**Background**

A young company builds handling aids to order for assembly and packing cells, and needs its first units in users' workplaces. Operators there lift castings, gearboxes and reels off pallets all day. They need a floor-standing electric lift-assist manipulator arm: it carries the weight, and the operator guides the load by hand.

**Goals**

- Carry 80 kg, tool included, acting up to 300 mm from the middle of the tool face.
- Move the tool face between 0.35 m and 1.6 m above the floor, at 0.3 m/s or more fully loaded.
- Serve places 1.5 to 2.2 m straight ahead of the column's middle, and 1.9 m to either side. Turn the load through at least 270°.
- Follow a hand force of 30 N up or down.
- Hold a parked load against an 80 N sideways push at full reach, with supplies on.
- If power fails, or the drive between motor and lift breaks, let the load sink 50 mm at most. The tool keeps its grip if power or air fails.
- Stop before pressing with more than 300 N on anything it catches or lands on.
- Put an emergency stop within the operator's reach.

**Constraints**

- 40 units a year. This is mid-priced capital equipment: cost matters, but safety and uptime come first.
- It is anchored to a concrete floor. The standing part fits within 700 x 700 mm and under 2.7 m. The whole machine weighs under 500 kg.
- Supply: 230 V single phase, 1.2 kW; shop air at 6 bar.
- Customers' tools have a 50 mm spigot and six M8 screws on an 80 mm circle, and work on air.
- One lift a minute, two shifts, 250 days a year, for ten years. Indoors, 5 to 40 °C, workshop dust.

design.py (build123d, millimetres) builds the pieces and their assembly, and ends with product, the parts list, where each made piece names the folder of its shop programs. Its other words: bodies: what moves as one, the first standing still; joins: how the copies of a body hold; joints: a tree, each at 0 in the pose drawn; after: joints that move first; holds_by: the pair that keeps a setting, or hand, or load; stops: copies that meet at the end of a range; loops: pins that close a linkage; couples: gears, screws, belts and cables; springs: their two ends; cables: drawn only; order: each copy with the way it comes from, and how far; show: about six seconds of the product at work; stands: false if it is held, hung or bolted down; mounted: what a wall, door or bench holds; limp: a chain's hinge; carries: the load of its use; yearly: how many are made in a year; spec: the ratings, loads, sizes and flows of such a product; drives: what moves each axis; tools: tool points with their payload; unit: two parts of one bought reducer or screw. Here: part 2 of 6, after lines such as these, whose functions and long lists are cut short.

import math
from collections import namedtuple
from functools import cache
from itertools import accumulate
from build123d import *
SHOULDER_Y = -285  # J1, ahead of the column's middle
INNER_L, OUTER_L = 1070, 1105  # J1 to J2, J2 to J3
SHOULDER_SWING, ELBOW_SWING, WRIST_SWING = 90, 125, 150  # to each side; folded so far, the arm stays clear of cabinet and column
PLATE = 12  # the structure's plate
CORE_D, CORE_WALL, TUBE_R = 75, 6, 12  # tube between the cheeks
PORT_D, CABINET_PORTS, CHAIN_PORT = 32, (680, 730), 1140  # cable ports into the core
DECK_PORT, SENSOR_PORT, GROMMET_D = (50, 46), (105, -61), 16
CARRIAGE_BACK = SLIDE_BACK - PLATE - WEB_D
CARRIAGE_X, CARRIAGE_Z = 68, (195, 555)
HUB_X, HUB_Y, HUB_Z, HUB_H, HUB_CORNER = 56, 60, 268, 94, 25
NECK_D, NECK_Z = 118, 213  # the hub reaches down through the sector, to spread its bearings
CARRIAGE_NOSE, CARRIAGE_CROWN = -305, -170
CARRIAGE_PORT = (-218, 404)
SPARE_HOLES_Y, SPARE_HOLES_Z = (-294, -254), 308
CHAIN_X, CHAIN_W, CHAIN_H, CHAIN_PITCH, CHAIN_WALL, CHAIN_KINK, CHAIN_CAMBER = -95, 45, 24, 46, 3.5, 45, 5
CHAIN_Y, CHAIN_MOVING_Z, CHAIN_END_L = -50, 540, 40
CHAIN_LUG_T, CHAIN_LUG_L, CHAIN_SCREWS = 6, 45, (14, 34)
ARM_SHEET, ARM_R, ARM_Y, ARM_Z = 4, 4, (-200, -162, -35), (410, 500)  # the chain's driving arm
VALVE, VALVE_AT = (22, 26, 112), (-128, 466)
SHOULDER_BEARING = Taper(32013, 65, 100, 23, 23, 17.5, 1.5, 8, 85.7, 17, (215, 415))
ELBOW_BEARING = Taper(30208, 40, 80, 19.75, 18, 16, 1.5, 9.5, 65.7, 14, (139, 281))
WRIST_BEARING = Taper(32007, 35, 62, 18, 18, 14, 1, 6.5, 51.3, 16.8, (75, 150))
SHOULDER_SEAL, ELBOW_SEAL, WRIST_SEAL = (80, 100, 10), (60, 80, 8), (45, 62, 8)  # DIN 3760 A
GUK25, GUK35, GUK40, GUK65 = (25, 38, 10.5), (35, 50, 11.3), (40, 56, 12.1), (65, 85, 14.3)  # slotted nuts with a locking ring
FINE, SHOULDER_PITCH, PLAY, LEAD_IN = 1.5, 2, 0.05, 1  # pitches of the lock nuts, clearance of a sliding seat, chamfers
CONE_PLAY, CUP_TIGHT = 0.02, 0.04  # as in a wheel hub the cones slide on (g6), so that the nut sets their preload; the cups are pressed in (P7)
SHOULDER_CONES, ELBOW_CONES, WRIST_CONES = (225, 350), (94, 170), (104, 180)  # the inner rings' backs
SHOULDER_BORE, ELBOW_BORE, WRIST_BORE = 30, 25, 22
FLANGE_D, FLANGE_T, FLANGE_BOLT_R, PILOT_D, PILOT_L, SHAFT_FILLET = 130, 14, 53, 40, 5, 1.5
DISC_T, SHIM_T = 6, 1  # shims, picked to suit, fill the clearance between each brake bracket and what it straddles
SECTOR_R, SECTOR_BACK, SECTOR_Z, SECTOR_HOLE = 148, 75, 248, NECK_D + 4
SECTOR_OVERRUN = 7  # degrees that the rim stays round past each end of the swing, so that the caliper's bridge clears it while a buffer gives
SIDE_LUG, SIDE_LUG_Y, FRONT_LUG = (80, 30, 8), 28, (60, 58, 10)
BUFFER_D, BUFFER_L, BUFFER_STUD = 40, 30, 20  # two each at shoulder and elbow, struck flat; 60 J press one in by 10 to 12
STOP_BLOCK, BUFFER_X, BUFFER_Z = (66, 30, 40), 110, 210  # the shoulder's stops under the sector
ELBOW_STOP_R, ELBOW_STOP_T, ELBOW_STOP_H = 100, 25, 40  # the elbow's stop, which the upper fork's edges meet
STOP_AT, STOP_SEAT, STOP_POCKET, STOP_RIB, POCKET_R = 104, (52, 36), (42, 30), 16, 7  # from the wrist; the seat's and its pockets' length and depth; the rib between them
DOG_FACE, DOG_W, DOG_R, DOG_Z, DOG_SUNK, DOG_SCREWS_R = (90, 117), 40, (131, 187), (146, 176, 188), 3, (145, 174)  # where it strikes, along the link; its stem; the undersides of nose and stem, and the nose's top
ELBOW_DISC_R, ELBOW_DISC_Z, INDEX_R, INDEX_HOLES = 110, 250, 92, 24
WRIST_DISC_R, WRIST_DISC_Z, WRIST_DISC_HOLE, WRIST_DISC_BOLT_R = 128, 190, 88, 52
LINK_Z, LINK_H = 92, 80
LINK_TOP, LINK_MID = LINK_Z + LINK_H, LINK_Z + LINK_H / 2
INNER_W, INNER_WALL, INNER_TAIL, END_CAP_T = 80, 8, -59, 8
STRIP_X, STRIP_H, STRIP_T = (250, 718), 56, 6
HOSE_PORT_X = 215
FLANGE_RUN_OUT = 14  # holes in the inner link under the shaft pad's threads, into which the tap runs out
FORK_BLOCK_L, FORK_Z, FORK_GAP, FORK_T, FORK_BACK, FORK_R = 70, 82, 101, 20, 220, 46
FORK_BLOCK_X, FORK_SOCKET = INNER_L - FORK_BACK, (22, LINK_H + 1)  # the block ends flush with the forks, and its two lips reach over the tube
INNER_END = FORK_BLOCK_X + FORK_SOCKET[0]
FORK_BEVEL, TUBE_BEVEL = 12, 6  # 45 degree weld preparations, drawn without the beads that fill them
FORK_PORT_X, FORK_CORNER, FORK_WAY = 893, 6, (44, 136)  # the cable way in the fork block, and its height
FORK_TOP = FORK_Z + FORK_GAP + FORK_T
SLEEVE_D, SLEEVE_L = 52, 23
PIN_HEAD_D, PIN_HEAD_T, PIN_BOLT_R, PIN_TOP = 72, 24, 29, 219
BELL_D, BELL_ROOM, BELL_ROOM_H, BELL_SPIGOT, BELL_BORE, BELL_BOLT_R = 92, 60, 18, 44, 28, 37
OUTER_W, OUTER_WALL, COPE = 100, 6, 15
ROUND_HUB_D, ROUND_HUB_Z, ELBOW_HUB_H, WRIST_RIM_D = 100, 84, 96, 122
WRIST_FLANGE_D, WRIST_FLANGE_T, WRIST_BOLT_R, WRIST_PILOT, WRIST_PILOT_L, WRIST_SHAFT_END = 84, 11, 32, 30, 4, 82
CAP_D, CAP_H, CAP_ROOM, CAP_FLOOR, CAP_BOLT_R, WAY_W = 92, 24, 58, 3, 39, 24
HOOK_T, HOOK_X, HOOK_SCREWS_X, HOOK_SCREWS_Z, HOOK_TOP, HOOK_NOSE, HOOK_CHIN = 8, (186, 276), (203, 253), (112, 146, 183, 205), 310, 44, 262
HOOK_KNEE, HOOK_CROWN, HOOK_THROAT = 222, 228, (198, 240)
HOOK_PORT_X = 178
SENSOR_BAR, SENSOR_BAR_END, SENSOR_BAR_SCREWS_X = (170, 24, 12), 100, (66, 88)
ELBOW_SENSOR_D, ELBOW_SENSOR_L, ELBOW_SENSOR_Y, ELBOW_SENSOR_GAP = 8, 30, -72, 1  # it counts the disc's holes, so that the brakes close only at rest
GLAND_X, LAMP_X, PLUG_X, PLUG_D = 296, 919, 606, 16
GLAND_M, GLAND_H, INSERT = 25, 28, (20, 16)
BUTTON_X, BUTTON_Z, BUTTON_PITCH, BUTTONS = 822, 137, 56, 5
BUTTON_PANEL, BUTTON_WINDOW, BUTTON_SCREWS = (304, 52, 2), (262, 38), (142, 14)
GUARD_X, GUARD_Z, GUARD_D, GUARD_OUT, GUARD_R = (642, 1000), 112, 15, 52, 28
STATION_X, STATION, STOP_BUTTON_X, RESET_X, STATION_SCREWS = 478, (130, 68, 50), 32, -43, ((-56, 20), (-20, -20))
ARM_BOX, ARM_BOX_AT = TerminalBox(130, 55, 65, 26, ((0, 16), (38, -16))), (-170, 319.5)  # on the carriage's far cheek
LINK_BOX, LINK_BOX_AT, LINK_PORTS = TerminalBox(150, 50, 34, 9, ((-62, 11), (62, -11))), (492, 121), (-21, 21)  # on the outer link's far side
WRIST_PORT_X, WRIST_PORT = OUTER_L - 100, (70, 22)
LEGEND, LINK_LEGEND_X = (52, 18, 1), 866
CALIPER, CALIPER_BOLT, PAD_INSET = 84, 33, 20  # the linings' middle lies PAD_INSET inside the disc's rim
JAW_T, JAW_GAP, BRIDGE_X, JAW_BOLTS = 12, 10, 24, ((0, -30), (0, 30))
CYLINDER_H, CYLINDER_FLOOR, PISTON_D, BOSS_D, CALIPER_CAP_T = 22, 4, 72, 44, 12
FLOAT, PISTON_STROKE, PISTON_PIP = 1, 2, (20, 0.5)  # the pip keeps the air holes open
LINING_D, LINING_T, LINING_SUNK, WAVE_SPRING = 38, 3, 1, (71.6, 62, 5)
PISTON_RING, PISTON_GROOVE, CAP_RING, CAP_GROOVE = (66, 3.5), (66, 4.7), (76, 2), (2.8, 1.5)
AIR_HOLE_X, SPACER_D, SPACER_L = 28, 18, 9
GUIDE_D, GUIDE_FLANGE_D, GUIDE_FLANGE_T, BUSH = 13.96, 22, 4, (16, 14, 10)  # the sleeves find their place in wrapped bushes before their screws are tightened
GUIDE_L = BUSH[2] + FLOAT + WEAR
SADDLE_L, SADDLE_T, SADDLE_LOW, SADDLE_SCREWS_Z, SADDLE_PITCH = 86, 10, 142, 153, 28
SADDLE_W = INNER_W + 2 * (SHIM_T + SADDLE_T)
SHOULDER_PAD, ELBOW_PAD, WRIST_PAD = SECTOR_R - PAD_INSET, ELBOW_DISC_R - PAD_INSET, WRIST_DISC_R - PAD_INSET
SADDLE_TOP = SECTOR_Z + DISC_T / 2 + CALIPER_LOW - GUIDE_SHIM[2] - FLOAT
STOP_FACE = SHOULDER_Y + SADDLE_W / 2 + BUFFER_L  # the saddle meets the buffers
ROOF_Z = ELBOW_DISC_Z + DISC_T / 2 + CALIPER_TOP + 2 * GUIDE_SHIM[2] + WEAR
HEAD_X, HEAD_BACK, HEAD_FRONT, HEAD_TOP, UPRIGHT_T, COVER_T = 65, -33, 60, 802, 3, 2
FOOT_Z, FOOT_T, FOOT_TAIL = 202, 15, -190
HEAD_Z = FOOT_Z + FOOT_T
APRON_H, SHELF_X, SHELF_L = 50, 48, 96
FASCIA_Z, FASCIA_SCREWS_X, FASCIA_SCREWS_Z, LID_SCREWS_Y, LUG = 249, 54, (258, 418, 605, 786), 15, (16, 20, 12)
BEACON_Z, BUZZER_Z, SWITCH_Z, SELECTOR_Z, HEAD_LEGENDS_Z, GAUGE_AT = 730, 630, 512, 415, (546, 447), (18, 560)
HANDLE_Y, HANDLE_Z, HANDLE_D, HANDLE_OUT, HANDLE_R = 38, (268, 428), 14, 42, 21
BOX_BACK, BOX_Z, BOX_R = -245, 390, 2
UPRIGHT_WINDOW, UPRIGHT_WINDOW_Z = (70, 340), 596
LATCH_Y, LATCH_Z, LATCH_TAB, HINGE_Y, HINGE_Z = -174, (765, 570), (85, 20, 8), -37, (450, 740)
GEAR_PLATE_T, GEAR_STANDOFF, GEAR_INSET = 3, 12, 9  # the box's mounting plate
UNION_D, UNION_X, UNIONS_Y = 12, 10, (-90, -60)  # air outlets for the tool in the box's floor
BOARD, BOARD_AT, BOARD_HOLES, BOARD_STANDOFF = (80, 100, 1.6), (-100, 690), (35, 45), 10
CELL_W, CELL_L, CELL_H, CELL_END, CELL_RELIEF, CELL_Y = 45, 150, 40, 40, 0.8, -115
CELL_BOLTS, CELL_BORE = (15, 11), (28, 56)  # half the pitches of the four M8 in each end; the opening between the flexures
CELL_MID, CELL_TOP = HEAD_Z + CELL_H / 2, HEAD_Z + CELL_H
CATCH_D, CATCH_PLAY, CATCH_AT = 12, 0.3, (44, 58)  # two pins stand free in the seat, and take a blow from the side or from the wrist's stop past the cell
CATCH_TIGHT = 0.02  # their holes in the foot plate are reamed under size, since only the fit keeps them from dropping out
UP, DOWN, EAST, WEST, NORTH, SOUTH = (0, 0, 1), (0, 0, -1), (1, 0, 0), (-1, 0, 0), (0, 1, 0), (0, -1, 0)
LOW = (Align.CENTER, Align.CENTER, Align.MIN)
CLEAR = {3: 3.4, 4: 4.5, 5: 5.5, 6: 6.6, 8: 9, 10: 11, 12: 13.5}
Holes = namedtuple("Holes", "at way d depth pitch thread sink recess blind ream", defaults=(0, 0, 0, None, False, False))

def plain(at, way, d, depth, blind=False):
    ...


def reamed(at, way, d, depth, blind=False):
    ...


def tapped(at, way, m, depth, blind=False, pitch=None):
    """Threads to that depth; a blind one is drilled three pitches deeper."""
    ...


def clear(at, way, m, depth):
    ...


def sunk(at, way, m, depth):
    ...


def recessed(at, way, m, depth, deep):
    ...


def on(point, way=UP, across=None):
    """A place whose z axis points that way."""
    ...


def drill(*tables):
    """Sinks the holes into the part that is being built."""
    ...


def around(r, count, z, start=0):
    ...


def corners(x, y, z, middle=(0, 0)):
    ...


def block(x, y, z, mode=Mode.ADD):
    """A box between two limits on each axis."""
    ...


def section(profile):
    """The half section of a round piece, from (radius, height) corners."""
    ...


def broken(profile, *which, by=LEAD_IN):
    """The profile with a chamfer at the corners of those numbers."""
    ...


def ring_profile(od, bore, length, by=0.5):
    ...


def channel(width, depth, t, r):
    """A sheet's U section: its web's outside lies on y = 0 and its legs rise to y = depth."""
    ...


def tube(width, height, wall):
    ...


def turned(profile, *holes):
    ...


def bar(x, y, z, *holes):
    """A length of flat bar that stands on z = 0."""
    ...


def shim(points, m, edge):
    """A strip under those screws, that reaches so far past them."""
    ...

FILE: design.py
LUG_SCREW_Z = SECTOR_Z + DISC_T + SIDE_LUG[1] - 8
SIDE_LUG_SCREWS = (-26, 0, 26)
ARM_SCREWS = [(ARM_Y[0] + 11, ARM_Z[0] + z) for z in (15, 55)]


def over_hub(outside, way):
    """The threads of a cheek that start on its outer face and end on the hub."""
    return [tapped([(SHOULDER_Y + SIDE_LUG_Y + y, LUG_SCREW_Z, outside) for y in SIDE_LUG_SCREWS], way, 5, PLATE), tapped([(y, SPARE_HOLES_Z, outside) for y in SPARE_HOLES_Y], way, 6, PLATE)]


CARRIAGE_CHEEK_HOLES = over_hub(PLATE, DOWN)
ARM_CHEEK_HOLES = over_hub(0, UP) + [tapped([(*p, 0) for p in ARM_SCREWS], UP, 6, PLATE), tapped([(ARM_BOX_AT[0] - x, ARM_BOX_AT[1] + y, 0) for x, y in ARM_BOX.screws], UP, 4, PLATE)]


def carriage_cheek(holes, port):
    back, toe = CARRIAGE_BACK - PLATE, BUFFER_Z - STOP_BLOCK[2] / 2  # the toe carries a stop block
    with BuildPart() as plate:
        with BuildSketch():
            Polygon((back, CARRIAGE_Z[0]), (back, CARRIAGE_Z[1]), (CARRIAGE_CROWN, CARRIAGE_Z[1]), (CARRIAGE_NOSE, HUB_Z + HUB_H), (CARRIAGE_NOSE, HUB_Z), (STOP_FACE, HUB_Z),
                    (STOP_FACE, toe), (STOP_FACE + STOP_BLOCK[1], toe), align=None)
            if port:
                with Locations(CARRIAGE_PORT):
                    Circle(PORT_D / 2, mode=Mode.SUBTRACT)
        extrude(amount=PLATE, dir=UP)
        drill(*holes)
    return plate.part


def make_carriage_cheek():
    return carriage_cheek(CARRIAGE_CHEEK_HOLES, False)


def make_carriage_port_cheek():
    return carriage_cheek(ARM_CHEEK_HOLES, True)


STOP_BLOCK_HOLES = [tapped([(BUFFER_X - CARRIAGE_X - STOP_BLOCK[0] / 2, -STOP_BLOCK[1] / 2, STOP_BLOCK[2] / 2)], NORTH, 8, STOP_BLOCK[1])]


def make_stop_block():
    return bar(*STOP_BLOCK, *STOP_BLOCK_HOLES)


def hub_bore(bearing, cones, low, high):
    """A hub's bore from the top down: a seat for cup and seal at each end, and a shoulder between them."""
    seat, land = (bearing.od - CUP_TIGHT) / 2, bearing.od / 2 - 4
    under, over = cones[0] + bearing.t - low, cones[1] - bearing.t - low
    return [(seat + LEAD_IN, high - low), (seat, high - low - LEAD_IN), (seat, over), (land, over), (land, under), (seat, under), (seat, LEAD_IN), (seat + LEAD_IN, 0)]


NECK_L = HUB_Z - NECK_Z
SHOULDER_HUB_BORE = hub_bore(SHOULDER_BEARING, SHOULDER_CONES, NECK_Z, HUB_Z + HUB_H)
FRONT_LUG_SCREWS = [(x, FRONT_LUG[1] - under) for x in (-20, 0, 20) for under in (9, 25)]  # over the sector
SHOULDER_HUB_HOLES = [tapped([(x, -HUB_Y, SECTOR_Z + DISC_T + z - NECK_Z) for x, z in FRONT_LUG_SCREWS], NORTH, 5, 8, blind=True), tapped([(0, HUB_Y, NECK_L + HUB_H / 2)], SOUTH, 6, 15)]


def make_shoulder_hub():
    with BuildPart() as hub:
        with BuildSketch(Plane.XY.offset(NECK_L)) as outline:
            Rectangle(2 * HUB_X, 2 * HUB_Y)
            fillet(outline.vertices().group_by(Axis.Y)[0], HUB_CORNER)
        extrude(amount=HUB_H)
        Cylinder(NECK_D / 2, NECK_L, align=LOW)
        revolve(section([(0, 0), (0, NECK_L + HUB_H), *SHOULDER_HUB_BORE]), Axis.Z, mode=Mode.SUBTRACT)
        drill(*SHOULDER_HUB_HOLES)
    return hub.part


def make_shoulder_sector():
    past = math.radians(SECTOR_OVERRUN)
    x, y = SECTOR_R * math.cos(past), SECTOR_R * math.sin(past)
    corner = x - (SECTOR_BACK - y) * math.tan(past)
    with BuildPart() as sector:
        with BuildSketch() as outline:
            with BuildLine():
                ThreePointArc((-x, y), (0, -SECTOR_R), (x, y))
                Polyline((x, y), (corner, SECTOR_BACK), (-corner, SECTOR_BACK), (-x, y))
            make_face()
            fillet(outline.vertices().group_by(Axis.Y)[-1], 10)
            Circle(SECTOR_HOLE / 2, mode=Mode.SUBTRACT)
        extrude(amount=DISC_T)
    return sector.part


SIDE_LUG_HOLES = [sunk([(y, SIDE_LUG[1] / 2 - 8, SIDE_LUG[2]) for y in SIDE_LUG_SCREWS], DOWN, 5, SIDE_LUG[2])]
FRONT_LUG_HOLES = [sunk([(x, z - FRONT_LUG[1] / 2, FRONT_LUG[2]) for x, z in FRONT_LUG_SCREWS], DOWN, 5, FRONT_LUG[2])]


def make_side_lug():
    return bar(*SIDE_LUG, *SIDE_LUG_HOLES)


def make_lug_shim():
    return shim([p[:2] for p in SIDE_LUG_HOLES[0].at], 5, (14, 8))


def make_front_lug():
    return bar(*FRONT_LUG, *FRONT_LUG_HOLES)


CHAIN_MOVING_SCREWS = [(CHAIN_Y, CHAIN_MOVING_Z - CHAIN_END_L - s) for s in CHAIN_SCREWS]
VALVE_SCREWS = [(VALVE_AT[0], VALVE_AT[1] + z) for z in (-40, 10)]
CHAIN_ARM_HOLES = [tapped([(CHAIN_X, y, z - ARM_Z[0]) for y, z in CHAIN_MOVING_SCREWS + VALVE_SCREWS], EAST, 4, ARM_SHEET)]
CHAIN_ARM_FOOT = clear([(-CARRIAGE_X - ARM_SHEET, y, z - ARM_Z[0]) for y, z in ARM_SCREWS], EAST, 6, ARM_SHEET)


def make_chain_arm():
    foot, step, tip = ARM_Y
    with BuildPart() as arm:
        with BuildSketch() as z_section:
            Polygon((-CARRIAGE_X, foot), (-CARRIAGE_X, step + ARM_SHEET), (CHAIN_X + ARM_SHEET, step + ARM_SHEET), (CHAIN_X + ARM_SHEET, tip), (CHAIN_X, tip), (CHAIN_X, step), (-CARRIAGE_X - ARM_SHEET, step), (-CARRIAGE_X - ARM_SHEET, foot), align=None)
            for x, y, r in ((-CARRIAGE_X, step + ARM_SHEET, ARM_R + ARM_SHEET), (CHAIN_X, step, ARM_R + ARM_SHEET), (CHAIN_X + ARM_SHEET, step + ARM_SHEET, ARM_R), (-CARRIAGE_X - ARM_SHEET, step, ARM_R)):
                fillet(z_section.vertices().sort_by_distance((x, y, 0))[0], r)
        extrude(amount=ARM_Z[1] - ARM_Z[0], dir=UP)
        drill(*CHAIN_ARM_HOLES, CHAIN_ARM_FOOT)
    return arm.part


# ======== Shoulder shaft and inner link
SHAFT_Z = LINK_TOP + PLATE
SHOULDER_SEAT, ELBOW_SEAT, WRIST_SEAT = ((b.bore - CONE_PLAY) / 2 for b in (SHOULDER_BEARING, ELBOW_BEARING, WRIST_BEARING))
SHOULDER_NUT_Z = HUB_Z + HUB_H
SHOULDER_SHAFT_L = SHOULDER_NUT_Z + GUK65[2] + 2 - SHAFT_Z
SHOULDER_SHAFT = broken([(SHOULDER_BORE / 2, -PILOT_L), (PILOT_D / 2 - PLAY, -PILOT_L), (PILOT_D / 2 - PLAY, 0), (FLANGE_D / 2, 0), (FLANGE_D / 2, FLANGE_T), (SHOULDER_SEAL[0] / 2, FLANGE_T),
                         (SHOULDER_SEAL[0] / 2, SHOULDER_CONES[0] - SHAFT_Z), (SHOULDER_SEAT, SHOULDER_CONES[0] - SHAFT_Z), (SHOULDER_SEAT, SHOULDER_SHAFT_L), (SHOULDER_BORE / 2, SHOULDER_SHAFT_L)], 0, 1, 3, 4, 5, 6, 8, 9)
FLANGE_BOLTS = around(FLANGE_BOLT_R, 8, FLANGE_T, 22.5)
SHOULDER_SHAFT_HOLES = [clear(FLANGE_BOLTS, DOWN, 12, FLANGE_T)]
SHOULDER_RING = ring_profile(SHOULDER_SEAL[0], GUK65[0] + PLAY, SHOULDER_NUT_Z - SHOULDER_CONES[1])


def make_shoulder_shaft():
    with BuildPart() as shaft:
        with BuildSketch(Plane.XZ) as half:
            Polygon(*SHOULDER_SHAFT, align=None)
            fillet(half.vertices().sort_by_distance((SHOULDER_SEAT, SHOULDER_CONES[0] - SHAFT_Z, 0))[0], SHAFT_FILLET)
        revolve(axis=Axis.Z)
        drill(*SHOULDER_SHAFT_HOLES)
    return shaft.part


def make_shoulder_ring():
    return turned(SHOULDER_RING)


SHAFT_PAD = broken([(PILOT_D / 2, 0), (FLANGE_D / 2, 0), (FLANGE_D / 2, PLATE), (PILOT_D / 2, PLATE)], 2, 3)
SHAFT_PAD_HOLES = [tapped([(x, y, PLATE) for x, y, _ in FLANGE_BOLTS], DOWN, 12, PLATE)]


def make_shaft_pad():
    return turned(SHAFT_PAD, *SHAFT_PAD_HOLES)


SADDLE_SCREWS_X = [SHOULDER_PAD + k * SADDLE_PITCH for k in (-1, 0, 1)]
INNER_TUBE_HOLES = [plain([(0, 0, LINK_H / 2)], DOWN, PORT_D, INNER_WALL), plain([(HOSE_PORT_X, 0, LINK_H / 2)], DOWN, GROMMET_D, INNER_WALL),
                    plain([(0, 0, -LINK_H / 2)], UP, PORT_D, INNER_WALL),  # the cables are drawn in from here
                    plain([(x, y, LINK_H / 2) for x, y, _ in FLANGE_BOLTS if abs(y) < INNER_W / 2], DOWN, FLANGE_RUN_OUT, INNER_WALL),
                    *[tapped([(x, s * INNER_W / 2, SADDLE_SCREWS_Z - LINK_MID) for x in SADDLE_SCREWS_X], (0, -s, 0), 6, INNER_WALL) for s in (-1, 1)]]


def make_inner_tube():
    with BuildPart() as link:
        extrude(Plane.YZ.offset(INNER_TAIL) * tube(INNER_W, LINK_H, INNER_WALL), INNER_END - INNER_TAIL)
        with BuildSketch():  # the side walls are bevelled for their butt welds
            with Locations(*[(INNER_END, s * INNER_W / 2) for s in (-1, 1)]):
                RegularPolygon(TUBE_BEVEL, 4)
        extrude(amount=LINK_H, both=True, mode=Mode.SUBTRACT)
        drill(*INNER_TUBE_HOLES)
    return link.part


def make_end_cap():
    with BuildPart() as cap:
        with BuildSketch():
            RectangleRounded(INNER_W, LINK_H, TUBE_R)
        extrude(amount=END_CAP_T)
    return cap.part


def make_link_strip():
    return bar(STRIP_X[1] - STRIP_X[0], STRIP_H, STRIP_T)


FORK_PORT = FORK_PORT_X - FORK_BLOCK_X - FORK_BLOCK_L / 2
FORK_BLOCK_HOLES = [Holes([(FORK_SOCKET[0] - FORK_BLOCK_L / 2, 0, FORK_WAY[1] - FORK_Z)], EAST, FORK_WAY[0], FORK_PORT_X - INNER_END + 14), plain([(FORK_PORT, 0, FORK_GAP)], DOWN, GLAND_M, FORK_Z + FORK_GAP - FORK_WAY[1])]


def make_fork_block():
    with BuildPart() as fork_block:
        with BuildSketch():
            RectangleRounded(FORK_BLOCK_L, INNER_W, FORK_CORNER)
        extrude(amount=FORK_GAP)
        with Locations((-FORK_BLOCK_L / 2, 0, LINK_MID - FORK_Z)):
            Box(2 * FORK_SOCKET[0], INNER_W, FORK_SOCKET[1], mode=Mode.SUBTRACT)
        drill(*FORK_BLOCK_HOLES)
    return fork_block.part


def fork_plate(bore, holes, inner):
    """Its face at the height "inner" lies on the block, and is bevelled there at the back and on both sides."""
    with BuildPart() as plate:
        with BuildSketch():
            Rectangle(FORK_BACK, INNER_W, align=(Align.MAX, Align.CENTER))
            Circle(FORK_R)
        extrude(amount=FORK_T)
        with BuildSketch(Plane.XZ):
            with Locations((-FORK_BACK, inner)):
                RegularPolygon(FORK_BEVEL, 4)
        extrude(amount=INNER_W, both=True, mode=Mode.SUBTRACT)
        edges = [(s * INNER_W / 2, inner) for s in (-1, 1)]
        with BuildSketch(Plane.YZ.offset(-FORK_BACK)):
            with Locations(*edges):
                RegularPolygon(FORK_BEVEL, 4)
        extrude(amount=FORK_BLOCK_L, mode=Mode.SUBTRACT)
        with Locations(*[on((FORK_BLOCK_L - FORK_BACK, *p), DOWN if inner else UP) for p in edges]):  # the cutter's run-out
            Cone(FORK_BEVEL, 0, FORK_BEVEL, align=LOW, mode=Mode.SUBTRACT)
        revolve(section([(0, 0), *broken([(FORK_R, 0), (bore / 2, 0), (bore / 2, FORK_T), (FORK_R, FORK_T)], 1, 2, by=0.5)[1:-1], (0, FORK_T)]), Axis.Z, mode=Mode.SUBTRACT)
        drill(*holes)
    return plate.part


PIN_BOLTS = [(0, -PIN_BOLT_R, 0), (0, PIN_BOLT_R, 0)]
BELL_H = ELBOW_DISC_Z - FORK_TOP
BELL_BOLTS, ELBOW_DISC_BOLTS = around(BELL_BOLT_R, 4, BELL_H, 45), around(BELL_BOLT_R - 4, 4, BELL_H)
LOWER_FORK_HOLES = [tapped(PIN_BOLTS, UP, 6, FORK_T)]
UPPER_FORK_HOLES = [tapped([(x, y, FORK_T) for x, y, _ in BELL_BOLTS], DOWN, 6, FORK_T), tapped([(FORK_PORT_X - INNER_L, 0, FORK_T)], DOWN, GLAND_M, FORK_T, pitch=FINE)]


def make_lower_fork():
    return fork_plate(GUK40[0] + PLAY, LOWER_FORK_HOLES, FORK_T)


def make_upper_fork():
    return fork_plate(SLEEVE_D, UPPER_FORK_HOLES, 0)


SADDLE_H, SADDLE_GAP = SADDLE_TOP - SADDLE_LOW, (INNER_W + 2 * SHIM_T, LINK_TOP - SADDLE_LOW)
SADDLE_BOLTS = [(x - SHOULDER_PAD, SADDLE_SCREWS_Z - SADDLE_LOW) for x in SADDLE_SCREWS_X]
SADDLE_LEG_HOLES = [sunk([(x, s * SADDLE_W / 2, z) for x, z in SADDLE_BOLTS], (0, -s, 0), 6, SADDLE_T) for s in (-1, 1)]
SADDLE_WELLS = plain([(*p, 0) for p in JAW_BOLTS], UP, GUIDE_FLANGE_D + 2, SADDLE_H - BUSH[2])
SADDLE_BORES = reamed([(*p, SADDLE_H) for p in JAW_BOLTS], DOWN, BUSH[0], BUSH[2])


def make_saddle():
    with BuildPart() as saddle:
        Box(SADDLE_L, SADDLE_W, SADDLE_H, align=LOW)
        Box(SADDLE_L, *SADDLE_GAP, align=LOW, mode=Mode.SUBTRACT)
        drill(SADDLE_WELLS, SADDLE_BORES, *SADDLE_LEG_HOLES)
    return saddle.part


def make_saddle_shim():
    return shim(SADDLE_BOLTS, 6, (14, 10))


# ======== Elbow and outer link
PIN_Z = FORK_Z - FORK_T

ELBOW_PIN = broken([(ELBOW_BORE / 2, -PIN_HEAD_T), (PIN_HEAD_D / 2, -PIN_HEAD_T), (PIN_HEAD_D / 2, 0), (ELBOW_SEAT, 0), (ELBOW_SEAT, PIN_TOP - PIN_Z), (ELBOW_BORE / 2, PIN_TOP - PIN_Z)], 1, 2, 4, 5)
ELBOW_PIN_HOLES = [recessed([(x, y, -PIN_HEAD_T) for x, y, _ in PIN_BOLTS], UP, 6, PIN_HEAD_T, 7)]


def make_elbow_pin():
    return turned(ELBOW_PIN, *ELBOW_PIN_HOLES)


ELBOW_RING_L = ELBOW_CONES[0] - FORK_Z
ELBOW_RING = ring_profile(ELBOW_SEAL[0], GUK40[0] + PLAY, ELBOW_RING_L)
ELBOW_SLEEVE = ring_profile(SLEEVE_D - PLAY, GUK40[0] + PLAY, SLEEVE_L)
ELBOW_NUT_Z = ELBOW_CONES[1] + ELBOW_RING_L + SLEEVE_L


def make_elbow_ring():
    return turned(ELBOW_RING)


def make_elbow_sleeve():
    return turned(ELBOW_SLEEVE)


BELL = broken([(BELL_ROOM / 2, 0), (BELL_D / 2, 0), (BELL_D / 2, BELL_H), (BELL_SPIGOT / 2, BELL_H), (BELL_SPIGOT / 2, BELL_H + DISC_T), (BELL_BORE / 2, BELL_H + DISC_T), (BELL_BORE / 2, BELL_ROOM_H), (BELL_ROOM / 2, BELL_ROOM_H)], 0, 2, 4, 5)
BELL_HOLES = [recessed(BELL_BOLTS, DOWN, 6, BELL_H, 20), tapped(ELBOW_DISC_BOLTS, DOWN, 6, 12, blind=True)]


def make_disc_bell():
    return turned(BELL, *BELL_HOLES)


INDEX = around(INDEX_R, INDEX_HOLES, DISC_T)
ELBOW_DISC_HOLES = [sunk([(x, y, DISC_T) for x, y, _ in ELBOW_DISC_BOLTS], DOWN, 6, DISC_T)]


def make_elbow_disc():
    with BuildPart() as disc:
        with BuildSketch():
            Circle(ELBOW_DISC_R)
            Circle(BELL_SPIGOT / 2 + 0.2, mode=Mode.SUBTRACT)
        extrude(amount=DISC_T)
        drill(clear(INDEX, DOWN, 6, DISC_T), *ELBOW_DISC_HOLES)
    return disc.part


ELBOW_HUB = [(ROUND_HUB_D / 2 - 1, 0), (ROUND_HUB_D / 2, 1), (ROUND_HUB_D / 2, ELBOW_HUB_H - 1), (ROUND_HUB_D / 2 - 1, ELBOW_HUB_H), *hub_bore(ELBOW_BEARING, ELBOW_CONES, ROUND_HUB_Z, ROUND_HUB_Z + ELBOW_HUB_H)]
ELBOW_HUB_HOLES = [tapped([(-ROUND_HUB_D / 2, 0, ELBOW_HUB_H / 2)], EAST, 6, 15)]


def make_elbow_hub():
    return turned(ELBOW_HUB, *ELBOW_HUB_HOLES)


WRIST_HUB_H, WRIST_RIM = WRIST_DISC_Z - ROUND_HUB_Z, LINK_TOP - ROUND_HUB_Z
WRIST_HUB = [(ROUND_HUB_D / 2 - 1, 0), (ROUND_HUB_D / 2, 1), (ROUND_HUB_D / 2, WRIST_RIM), (WRIST_RIM_D / 2, WRIST_RIM), (WRIST_RIM_D / 2, WRIST_HUB_H - 1), (WRIST_RIM_D / 2 - 1, WRIST_HUB_H),
             *hub_bore(WRIST_BEARING, WRIST_CONES, ROUND_HUB_Z, WRIST_DISC_Z)]
WRIST_DISC_BOLTS, CAP_BOLTS = around(WRIST_DISC_BOLT_R, 6, WRIST_HUB_H, 30), around(CAP_BOLT_R, 3, 0)
WRIST_NIPPLE = around(ROUND_HUB_D / 2, 1, sum(WRIST_CONES) / 2 - ROUND_HUB_Z, -75)[0]
WRIST_HUB_HOLES = [tapped(WRIST_DISC_BOLTS, DOWN, 6, 11.5, blind=True), tapped(CAP_BOLTS, UP, 5, 11, blind=True), tapped([WRIST_NIPPLE], around(-1, 1, 0, -75)[0], 6, 24)]


def make_wrist_hub():
    return turned(WRIST_HUB, *WRIST_HUB_HOLES)


BUTTONS_X = [BUTTON_X + (k - (BUTTONS - 1) / 2) * BUTTON_PITCH for k in range(BUTTONS)]
SIDE = OUTER_W / 2
OUTER_TUBE_HOLES = [plain([(HOOK_PORT_X, 0, LINK_H / 2)], DOWN, GROMMET_D, OUTER_WALL), *[tapped([(x, 0, LINK_H / 2)], DOWN, m, OUTER_WALL, pitch=FINE) for x, m in ((GLAND_X, GLAND_M), (LAMP_X, 16))],
                    *[tapped([(x, s * SIDE, z - LINK_MID) for x in HOOK_SCREWS_X for z in HOOK_SCREWS_Z[:2]], (0, -s, 0), 6, OUTER_WALL) for s in (-1, 1)],
                    *[plain([(x, SIDE, 0)], SOUTH, d, OUTER_WALL) for x, d in ((PLUG_X, PLUG_D), (STATION_X, GROMMET_D))],
                    plain([(LINK_BOX_AT[0] + x, -SIDE, LINK_BOX_AT[1] - LINK_MID) for x in LINK_PORTS], NORTH, PORT_D, OUTER_WALL),
                    tapped([(LINK_BOX_AT[0] + x, -SIDE, LINK_BOX_AT[1] + z - LINK_MID) for x, z in LINK_BOX.screws], NORTH, 4, OUTER_WALL),
                    tapped([(x, SIDE, z - LINK_MID) for x, z, _ in corners(*BUTTON_SCREWS, 0, (BUTTON_X, BUTTON_Z))] + [(STATION_X + x, SIDE, -z) for x, z in STATION_SCREWS], SOUTH, 4, OUTER_WALL)]
WINDOW_R = 7


def make_outer_tube():
    with BuildPart() as link:
        extrude(Plane.YZ.offset(COPE) * tube(OUTER_W, LINK_H, OUTER_WALL), OUTER_L - 2 * COPE)
        with Locations((0, 0, 0), (OUTER_L, 0, 0)):  # coped to the hubs
            Cylinder(ROUND_HUB_D / 2, LINK_H, mode=Mode.SUBTRACT)
        with BuildSketch(Plane.XZ.offset(-SIDE)):
            with Locations((BUTTON_X, BUTTON_Z - LINK_MID)):
                RectangleRounded(*BUTTON_WINDOW, WINDOW_R)
        extrude(amount=OUTER_WALL, mode=Mode.SUBTRACT)
        with BuildSketch(Plane.XY.offset(-LINK_H / 2)):
            with Locations((WRIST_PORT_X, 0)):
                RectangleRounded(*WRIST_PORT, WINDOW_R)
        extrude(amount=OUTER_WALL, mode=Mode.SUBTRACT)
        with Locations((OUTER_L - STOP_AT, 0, LINK_H / 2 - STOP_SEAT[1])):  # notch for the stop seat
            Box(STOP_SEAT[0], OUTER_W, STOP_SEAT[1], align=LOW, mode=Mode.SUBTRACT)
        drill(*OUTER_TUBE_HOLES)
    return link.part


def make_stop_seat():
    with BuildPart() as seat:
        Box(STOP_SEAT[0], OUTER_W, STOP_SEAT[1], align=LOW)
        with BuildSketch(Plane.XY.offset(STOP_SEAT[1])):
            with Locations((0, -SIDE), (0, SIDE)):
                RectangleRounded(STOP_POCKET[0], OUTER_W - STOP_RIB, POCKET_R)
        extrude(amount=-STOP_POCKET[1], mode=Mode.SUBTRACT)
    return seat.part


def at_elbow_stop(side, along, back, z=0):
    """A point of the outer link, by where it lies from the fork's edge when the elbow is folded to that side."""
    x, y, _ = Vector(ELBOW_STOP_R + along, -INNER_W / 2 - back).rotate(Axis.Z, 180 - ELBOW_SWING)
    return x, side * y, z


ELBOW_STOP_HOLES = [tapped([at_elbow_stop(s, 0, BUFFER_L, FORK_Z + FORK_GAP + FORK_T / 2 - LINK_TOP)], tuple(Vector(at_elbow_stop(s, 0, 1)) - Vector(at_elbow_stop(s, 0, 0))), 8, ELBOW_STOP_T) for s in (-1, 1)]


def make_elbow_stop():
    half = [at_elbow_stop(1, along * BUFFER_D / 2, BUFFER_L + back * ELBOW_STOP_T)[:2] for along, back in ((-1, 0), (1, 0), (1, 1), (-0.7, 1))]
    with BuildPart() as stop:
        with BuildSketch() as outline:
            Polygon(*[(x, -y) for x, y in half], *half[::-1], align=None)
            fillet(outline.vertices().sort_by(Axis.Y)[3:5], 6)
        extrude(amount=ELBOW_STOP_H, dir=UP)
        drill(*ELBOW_STOP_HOLES)
    return stop.part


HOOK_Y = SIDE + SHIM_T
HOOK_SPARES = [(HOOK_SCREWS_X[1], z) for z in HOOK_SCREWS_Z[2:]]
HOOK_SCREWS = [(x, z) for x in HOOK_SCREWS_X for z in HOOK_SCREWS_Z if (x, z) not in HOOK_SPARES]
SENSOR_BAR_Z = HOOK_CHIN + SENSOR_BAR[2] / 2 + 2
NEAR_HOOK_HOLES = [sunk([(*p, 0) for p in HOOK_SCREWS], UP, 6, HOOK_T)]
FAR_HOOK_HOLES = [sunk([(*p, HOOK_T) for p in HOOK_SCREWS], DOWN, 6, HOOK_T), tapped([(x, SENSOR_BAR_Z, HOOK_T) for x in SENSOR_BAR_SCREWS_X], DOWN, 5, HOOK_T)]


def hook(holes):
    with BuildPart() as plate:
        with BuildSketch() as outline:
            Polygon((HOOK_X[0], LINK_Z), (HOOK_X[1], LINK_Z), (HOOK_X[1], HOOK_KNEE), (HOOK_CROWN, HOOK_TOP), (HOOK_NOSE, HOOK_TOP), (HOOK_NOSE, HOOK_CHIN), (HOOK_X[0], HOOK_CHIN), HOOK_THROAT, (HOOK_X[0], HOOK_SCREWS_Z[-1]), align=None)
            fillet(outline.vertices(), 4)
        extrude(amount=HOOK_T)
        drill(*holes, clear([(*p, 0) for p in HOOK_SPARES], UP, 6, HOOK_T))
    return plate.part


def make_near_hook():
    return hook(NEAR_HOOK_HOLES)


def make_far_hook():
    return hook(FAR_HOOK_HOLES)


def make_hook_shim():
    return shim([(x, z) for x, z in HOOK_SCREWS if z < LINK_TOP], 6, (14, 10))


GUIDED, UNGUIDED = ([(s * CALIPER_BOLT, s * side * CALIPER_BOLT) for s in (1, -1)] for side in (1, -1))  # a hanging caliper is guided at two opposite corners, so that it hangs level
HOOK_ROOF_L = HOOK_SCREWS_X[0] + PLATE / 2 - HOOK_NOSE
HOOK_ROOF_X = HOOK_NOSE + HOOK_ROOF_L / 2
ROOF_BOLTS = [(ELBOW_PAD + x - HOOK_ROOF_X, y, BUSH[2]) for x, y in GUIDED + UNGUIDED]
HOOK_ROOF_HOLES = [reamed(ROOF_BOLTS[:2], DOWN, BUSH[0], BUSH[2]), plain(ROOF_BOLTS[2:3], DOWN, 12, BUSH[2])]


def make_hook_roof():
    return bar(HOOK_ROOF_L, 2 * HOOK_Y, BUSH[2], *HOOK_ROOF_HOLES)


HOOK_WEB_Z = LINK_TOP + 1
HOOK_WEB_HOLES = [tapped([(0, s * HOOK_Y, z - HOOK_WEB_Z) for z in HOOK_SCREWS_Z[2:]], (0, -s, 0), 6, 14, blind=True) for s in (-1, 1)]


def make_hook_web():
    return bar(PLATE, 2 * HOOK_Y, ROOF_Z - HOOK_WEB_Z, *HOOK_WEB_HOLES)


ELBOW_SENSOR_X = -math.sqrt(INDEX_R**2 - ELBOW_SENSOR_Y**2)
SENSOR_BAR_AT = (SENSOR_BAR_END - SENSOR_BAR[0] / 2, -HOOK_Y - HOOK_T - SENSOR_BAR[1] / 2, SENSOR_BAR_Z - SENSOR_BAR[2] / 2)
SENSOR_BAR_HOLES = [clear([(x - SENSOR_BAR_AT[0], -SENSOR_BAR[1] / 2, SENSOR_BAR[2] / 2) for x in SENSOR_BAR_SCREWS_X], NORTH, 5, SENSOR_BAR[1]),
                    tapped([(ELBOW_SENSOR_X - SENSOR_BAR_AT[0], ELBOW_SENSOR_Y - SENSOR_BAR_AT[1], SENSOR_BAR[2])], DOWN, ELBOW_SENSOR_D, SENSOR_BAR[2], pitch=1)]


def make_sensor_bar():
    return bar(*SENSOR_BAR, *SENSOR_BAR_HOLES)


PANEL_HOLE = 22.3  # IEC 60947-5-1 mounting hole for 22 mm devices
BUTTON_PANEL_SCREWS = clear(corners(*BUTTON_SCREWS, BUTTON_PANEL[2]), DOWN, 4, BUTTON_PANEL[2])


def make_button_panel():
    with BuildPart() as panel:
        with BuildSketch():
            RectangleRounded(*BUTTON_PANEL[:2], 3)
            with GridLocations(BUTTON_PITCH, 1, BUTTONS, 1):
                Circle(PANEL_HOLE / 2, mode=Mode.SUBTRACT)
        extrude(amount=BUTTON_PANEL[2])
        drill(BUTTON_PANEL_SCREWS)
    return panel.part


def bow(span, out, d, r, *holes):
    """A rod bent to a U, with both feet on y = 0."""
    with BuildPart() as rod:
        with BuildLine():
            FilletPolyline((0, 0), (0, out), (span, out), (span, 0), radius=r)
        with BuildSketch(Plane.XZ):
            Circle(d / 2)
        sweep()
        drill(*holes)
    return rod.part


def make_guard_rail():
    return bow(GUARD_X[1] - GUARD_X[0], GUARD_OUT, GUARD_D, GUARD_R)


WRIST_DISC_HOLES = [sunk([(x, y, DISC_T) for x, y, _ in WRIST_DISC_BOLTS], DOWN, 6, DISC_T)]


def make_wrist_disc():
    with BuildPart() as disc:
        with BuildSketch():
            Circle(WRIST_DISC_R)
            Circle(WRIST_DISC_HOLE / 2, mode=Mode.SUBTRACT)
        extrude(amount=DISC_T)
        drill(*WRIST_DISC_HOLES)
    return disc.part


WRIST_CAP = broken([(0, 0), (CAP_D / 2, 0), (CAP_D / 2, CAP_H), (CAP_ROOM / 2, CAP_H), (CAP_ROOM / 2, CAP_FLOOR), (0, CAP_FLOOR)], 1, 3)
WRIST_CAP_HOLES = [recessed(CAP_BOLTS, UP, 5, CAP_H, 8)]


def make_wrist_cap():
    with BuildPart() as cap:
        revolve(section(WRIST_CAP), Axis.Z)
        block((-CAP_D, 0), (-WAY_W / 2, WAY_W / 2), (CAP_FLOOR, CAP_H), Mode.SUBTRACT)  # cable way
        drill(*WRIST_CAP_HOLES)
    return cap.part


# ======== Calipers
BRIDGE_BOLTS, LID_BOLTS = [(CALIPER_BOLT, y) for y in (-CALIPER_BOLT, CALIPER_BOLT)], [(-CALIPER_BOLT, y) for y in (-CALIPER_BOLT, CALIPER_BOLT)]
JAW_H, LINING_SEAT = JAW_T + JAW_GAP, LINING_D + 0.5
JAW_HOLES = [tapped([(*p, JAW_H) for p in BRIDGE_BOLTS], DOWN, 8, JAW_H), tapped([(*p, JAW_T) for p in JAW_BOLTS], DOWN, 8, JAW_T)]


def make_caliper_jaw():
    with BuildPart() as jaw:
        Box(CALIPER, CALIPER, JAW_H, align=LOW)
        block((-CALIPER, BRIDGE_X), (-CALIPER, CALIPER), (JAW_T, JAW_H), Mode.SUBTRACT)
        with Locations((0, 0, JAW_T - LINING_SUNK)):
            Cylinder(LINING_SEAT / 2, LINING_SUNK, align=LOW, mode=Mode.SUBTRACT)
        drill(*JAW_HOLES)
    return jaw.part


CYLINDER_HOLES = [clear([(*p, CYLINDER_H) for p in BRIDGE_BOLTS], DOWN, 8, CYLINDER_H), tapped([(*p, CYLINDER_H) for p in LID_BOLTS], DOWN, 8, CYLINDER_H)]
CAP_GROOVE_R, BOSS_HOLE = sum(CAP_RING) / 2, BOSS_D + 0.4


def make_caliper_cylinder():
    with BuildPart() as cylinder:
        Box(CALIPER, CALIPER, CYLINDER_H, align=LOW)
        revolve(section([(0, 0), (BOSS_HOLE / 2, 0), (BOSS_HOLE / 2, CYLINDER_FLOOR), (PISTON_D / 2, CYLINDER_FLOOR), (PISTON_D / 2, CYLINDER_H - 0.5), (PISTON_D / 2 + 0.5, CYLINDER_H), (0, CYLINDER_H)]), Axis.Z, mode=Mode.SUBTRACT)
        with BuildSketch(Plane.XY.offset(CYLINDER_H)):
            Circle(CAP_GROOVE_R + CAP_GROOVE[0] / 2)
            Circle(CAP_GROOVE_R - CAP_GROOVE[0] / 2, mode=Mode.SUBTRACT)
        extrude(amount=-CAP_GROOVE[1], mode=Mode.SUBTRACT)
        drill(*CYLINDER_HOLES)
    return cylinder.part


CALIPER_CAP_HOLES = [clear([(*p, CALIPER_CAP_T) for p in BRIDGE_BOLTS], DOWN, 8, CALIPER_CAP_T), clear([(*p, CALIPER_CAP_T) for p in LID_BOLTS], DOWN, 8, CALIPER_CAP_T),
                     plain([(x, 0, 0) for x in (-AIR_HOLE_X, AIR_HOLE_X)], UP, 3, CALIPER_CAP_T / 2, blind=True),
                     *[tapped([(s * CALIPER / 2, 0, CALIPER_CAP_T / 2)], (-s, 0, 0), 5, 14, blind=True) for s in (-1, 1)]]


def make_caliper_cap():
    return bar(CALIPER, CALIPER, CALIPER_CAP_T, *CALIPER_CAP_HOLES)


BOSS_L = CYLINDER_FLOOR + WAVE_SPRING[2]
PISTON_L = CYLINDER_H - PISTON_STROKE
PISTON_R, PISTON_TOP = PISTON_D / 2 - PLAY, PISTON_L - PISTON_PIP[1]
GROOVE_Z = (BOSS_L + PISTON_TOP) / 2
PISTON = broken([(0, LINING_SUNK), (LINING_SEAT / 2, LINING_SUNK), (LINING_SEAT / 2, 0), (BOSS_D / 2, 0), (BOSS_D / 2, BOSS_L), (PISTON_R, BOSS_L), (PISTON_R, PISTON_TOP),
                 (PISTON_PIP[0] / 2 + PISTON_PIP[1], PISTON_TOP), (PISTON_PIP[0] / 2, PISTON_L), (0, PISTON_L)], 3, 5, 6, by=0.5)


def make_piston():
    with BuildPart() as piston:
        revolve(section(PISTON), Axis.Z)
        with BuildSketch(Plane.XY.offset(GROOVE_Z)):
            Circle(PISTON_D / 2)
            Circle(PISTON_GROOVE[0] / 2, mode=Mode.SUBTRACT)
        extrude(amount=PISTON_GROOVE[1] / 2, both=True, mode=Mode.SUBTRACT)
    return piston.part


SPACER = ring_profile(SPACER_D, CLEAR[8], SPACER_L)


def make_caliper_spacer():
    return turned(SPACER)


GUIDE_H = GUIDE_L + GUIDE_FLANGE_T
GUIDE_SLEEVE = broken([(CLEAR[8] / 2, 0), (GUIDE_D / 2, 0), (GUIDE_D / 2, GUIDE_L), (GUIDE_FLANGE_D / 2, GUIDE_L), (GUIDE_FLANGE_D / 2, GUIDE_H), (CLEAR[8] / 2, GUIDE_H)], 1, 4, by=0.3)


def make_guide_sleeve():
    return turned(GUIDE_SLEEVE)


# ======== Head
WRIST_SHAFT = broken([(WRIST_BORE / 2, WRIST_SHAFT_END - FOOT_Z), (WRIST_SEAT, WRIST_SHAFT_END - FOOT_Z), (WRIST_SEAT, WRIST_CONES[1] - FOOT_Z), (WRIST_SEAL[0] / 2, WRIST_CONES[1] - FOOT_Z), (WRIST_SEAL[0] / 2, -WRIST_FLANGE_T),
                      (WRIST_FLANGE_D / 2, -WRIST_FLANGE_T), (WRIST_FLANGE_D / 2, 0), (WRIST_PILOT / 2 - PLAY, 0), (WRIST_PILOT / 2 - PLAY, WRIST_PILOT_L), (WRIST_BORE / 2, WRIST_PILOT_L)], 0, 1, 3, 5, 6, 8)
WRIST_BOLTS = around(WRIST_BOLT_R, 6, -WRIST_FLANGE_T)
WRIST_SHAFT_HOLES = [sunk(WRIST_BOLTS, UP, 6, WRIST_FLANGE_T)]
WRIST_RING_L = 10
WRIST_RING = ring_profile(WRIST_SEAL[0], GUK35[0] + PLAY, WRIST_RING_L)


def make_wrist_shaft():
    return turned(WRIST_SHAFT, *WRIST_SHAFT_HOLES)


def make_wrist_ring():
    return turned(WRIST_RING)


FIXED_BOLTS, LIVE_BOLTS = ([p[:2] for p in corners(*CELL_BOLTS, 0, (0, s * (CELL_L - CELL_END) / 2))] for s in (1, -1))
CATCHES = [(s * CATCH_AT[0], s * CATCH_AT[1]) for s in (-1, 1)]
FOOT_PLATE_HOLES = [plain([(0, 0, 0)], UP, WRIST_PILOT, FOOT_T), tapped([(x, y, 0) for x, y, _ in WRIST_BOLTS], UP, 6, FOOT_T), sunk([(x, CELL_Y + y, 0) for x, y in FIXED_BOLTS], UP, 8, FOOT_T),
                    tapped([(0, -r, DOG_SUNK) for r in DOG_SCREWS_R], UP, 10, FOOT_T - DOG_SUNK), reamed([(x, CELL_Y + y, FOOT_T) for x, y in CATCHES], DOWN, CATCH_D - CATCH_TIGHT, FOOT_T)]
DOG_GROOVE = (DOG_W + PLAY, 2 * (-FOOT_TAIL - DOG_R[0] + POCKET_R + 1))


def make_foot_plate():
    with BuildPart() as plate:
        block((-HEAD_X, HEAD_X), (FOOT_TAIL, HEAD_FRONT + COVER_T), (0, FOOT_T))
        with BuildSketch():  # the groove keys the stop dog
            with Locations((0, FOOT_TAIL)):
                RectangleRounded(*DOG_GROOVE, POCKET_R)
        extrude(amount=DOG_SUNK, mode=Mode.SUBTRACT)
        drill(*FOOT_PLATE_HOLES)
    return plate.part


def at_wrist_stop(along, out=0):
    """A point of the head, by where it lies along the link and off its side when the wrist is at its stop."""
    x, y, _ = Vector(-SIDE - out, -along).rotate(Axis.Z, 180 - WRIST_SWING)
    return round(x, 2), round(y, 2)


DOG_H, DOG_SLOPE = FOOT_Z + DOG_SUNK - DOG_Z[0], math.tan(math.radians(180 - WRIST_SWING))
DOG_TIP, DOG_HEEL = map(at_wrist_stop, DOG_FACE)
DOG_BACK, DOG_SHOULDER = round(DOG_HEEL[1] - DOG_HEEL[0] * DOG_SLOPE, 2), round(DOG_TIP[1] - (DOG_W / 2 - DOG_TIP[0]) / DOG_SLOPE, 2)
DOG_HOLES = [recessed([(0, -r, DOG_Z[1] - DOG_Z[0]) for r in DOG_SCREWS_R], UP, 10, FOOT_Z + DOG_SUNK - DOG_Z[1], 15)]


def make_stop_dog():
    stem, top = (z - DOG_Z[0] for z in DOG_Z[1:])
    with BuildPart() as dog:
        with BuildSketch(Plane.XY.offset(stem)):
            Polygon((0, DOG_TIP[1]), (0, -DOG_R[1]), (DOG_W / 2, -DOG_R[1]), (DOG_W / 2, DOG_SHOULDER), DOG_TIP, align=None)
            mirror(about=Plane.YZ)
        extrude(amount=DOG_H - stem)
        with BuildSketch():  # the nose, which alone reaches down to the buffers
            Polygon((0, DOG_TIP[1]), (0, DOG_BACK), DOG_HEEL, DOG_TIP, align=None)
            mirror(about=Plane.YZ)
        extrude(amount=stem)
        block((-DOG_W, DOG_W), (-DOG_R[0], 0), (top, DOG_H), Mode.SUBTRACT)  # it passes under the disc
        drill(*DOG_HOLES)
    return dog.part


UPRIGHT_H, UPRIGHT_D, INSIDE_X = HEAD_TOP - UPRIGHT_T - HEAD_Z, HEAD_FRONT - HEAD_BACK, HEAD_X - UPRIGHT_T
HANDLE_HOLES = [clear([(s * INSIDE_X, HANDLE_Y - HEAD_BACK, z - HEAD_Z) for z in HANDLE_Z], (s, 0, 0), 6, UPRIGHT_T) for s in (-1, 1)]


def make_upright():
    with BuildPart() as upright:
        extrude(channel(2 * HEAD_X, UPRIGHT_D, UPRIGHT_T, UPRIGHT_T), UPRIGHT_H)
        with BuildSketch(Plane.XZ):
            with Locations((0, UPRIGHT_WINDOW_Z - HEAD_Z)):
                RectangleRounded(*UPRIGHT_WINDOW, 10)
        extrude(amount=-UPRIGHT_T, mode=Mode.SUBTRACT)
        drill(*HANDLE_HOLES, plain([(HEAD_X, GAUGE_AT[0] - HEAD_BACK, GAUGE_AT[1] - HEAD_Z)], WEST, PANEL_HOLE, UPRIGHT_T), plain([(0, 0, CELL_MID - HEAD_Z)], NORTH, GROMMET_D, UPRIGHT_T))
    return upright.part


LID_SCREWS = clear([(x, LID_SCREWS_Y - HEAD_BACK, UPRIGHT_T) for x in (-FASCIA_SCREWS_X, FASCIA_SCREWS_X)], DOWN, 4, UPRIGHT_T)


def make_upright_lid():
    with BuildPart() as lid:
        with BuildSketch() as outline:
            Rectangle(2 * HEAD_X, UPRIGHT_D, align=(Align.CENTER, Align.MIN))
            fillet(outline.vertices().group_by(Axis.Y)[0], 2 * UPRIGHT_T)
        extrude(amount=UPRIGHT_T)
        drill(LID_SCREWS, plain([(0, LID_SCREWS_Y - HEAD_BACK, 0)], UP, PANEL_HOLE, UPRIGHT_T))  # the head's stop button stands between the screws
    return lid.part


APRON_HOLES = [tapped([(x, FASCIA_SCREWS_Z[0] - HEAD_Z, 0) for x in (-FASCIA_SCREWS_X, FASCIA_SCREWS_X)], UP, 4, PLATE)]


def make_apron():
    with BuildPart() as apron:
        with BuildSketch():
            Rectangle(2 * INSIDE_X, APRON_H, align=(Align.CENTER, Align.MIN))
            RectangleRounded(26, 36, 6, mode=Mode.SUBTRACT)  # for the caliper's fitting
        extrude(amount=PLATE)
        drill(*APRON_HOLES)
    return apron.part


SHELF_BOLTS = [(-y, WRIST_PAD + x - HEAD_FRONT - SHELF_L / 2, BUSH[2]) for x, y in GUIDED + UNGUIDED]
SHELF_HOLES = [reamed(SHELF_BOLTS[:2], DOWN, BUSH[0], BUSH[2]), plain(SHELF_BOLTS[2:], DOWN, BUSH[0], BUSH[2])]
LUG_HOLES = [tapped([(0, 0, 0)], UP, 4, LUG[2])]


def make_caliper_shelf():
    return bar(2 * SHELF_X, SHELF_L, BUSH[2], *SHELF_HOLES)


def make_fascia_lug():
    return bar(*LUG, *LUG_HOLES)


FASCIA_SCREWS = clear([(x, z, 0) for x in (-FASCIA_SCREWS_X, FASCIA_SCREWS_X) for z in FASCIA_SCREWS_Z], UP, 4, COVER_T)


def make_fascia():
    with BuildPart() as fascia:
        with BuildSketch():
            with Locations((0, (FASCIA_Z + HEAD_TOP) / 2)):
                RectangleRounded(2 * HEAD_X, HEAD_TOP - FASCIA_Z, 2)
            with Locations(*[(0, z) for z in (BEACON_Z, BUZZER_Z, SWITCH_Z, SELECTOR_Z)]):
                Circle(PANEL_HOLE / 2, mode=Mode.SUBTRACT)
        extrude(amount=COVER_T)
        drill(FASCIA_SCREWS)
    return fascia.part


HANDLE_L, HANDLE_THREAD = HANDLE_Z[1] - HANDLE_Z[0], 12
HANDLE_TAPS = [tapped([(0, 0, 0), (HANDLE_L, 0, 0)], NORTH, 6, HANDLE_THREAD, blind=True)]


def make_handle():
    return bow(HANDLE_L, HANDLE_OUT, HANDLE_D, HANDLE_R, *HANDLE_TAPS)


def make_legend_plate():
    with BuildPart() as plate:
        with BuildSketch():
            RectangleRounded(*LEGEND[:2], 2)
        extrude(amount=LEGEND[2])
    return plate.part


BOX_H, BOX_D, BOX_X, BOX_MID = HEAD_TOP - BOX_Z, HEAD_BACK - BOX_BACK, HEAD_X - COVER_T, (HEAD_TOP + BOX_Z) / 2
GEAR_Y, GEAR_Z = (BOX_BACK + 7, HEAD_BACK - 9), (BOX_Z + 8, HEAD_TOP - 8)
GEAR_POSTS = [(y, z) for y in (GEAR_Y[0] + GEAR_INSET, GEAR_Y[1] - GEAR_INSET) for z in (GEAR_Z[0] + GEAR_INSET, GEAR_Z[1] - GEAR_INSET)]
STANDOFF_D = 7.1  # self-clinching standoff M5


def make_head_box():
    with BuildPart() as box:
        extrude(channel(BOX_H, BOX_D, COVER_T, BOX_R), 2 * BOX_X)
        drill(plain([(-BOX_H / 2, y - BOX_BACK, BOX_X - UNION_X) for y in UNIONS_Y], EAST, UNION_D + 0.5, COVER_T))
    return box.part


def box_panel(front, holes, d):
    with BuildPart() as panel:
        with BuildSketch() as outline:
            with Locations(((BOX_BACK + front) / 2, BOX_MID)):
                Rectangle(front - BOX_BACK, BOX_H)
            fillet(outline.vertices().group_by(Axis.X)[0], BOX_R + COVER_T)
            with Locations(*holes):
                Circle(d / 2, mode=Mode.SUBTRACT)
        extrude(amount=COVER_T)
    return panel.part


def make_box_side():
    return box_panel(HEAD_BACK, GEAR_POSTS, STANDOFF_D)


def make_box_door():
    return box_panel(HINGE_Y, [(LATCH_Y, z) for z in LATCH_Z], CLEAR[6])


LATCH_TAB_Y = BOX_BACK + COVER_T + LATCH_TAB[0] / 2
LATCH_TAB_HOLES = [tapped([(LATCH_Y - LATCH_TAB_Y, 0, LATCH_TAB[2])], DOWN, 6, LATCH_TAB[2])]


def make_latch_tab():
    return bar(*LATCH_TAB, *LATCH_TAB_HOLES)

BOARD_POSTS = [p[:2] for p in corners(*BOARD_HOLES, 0, BOARD_AT)]
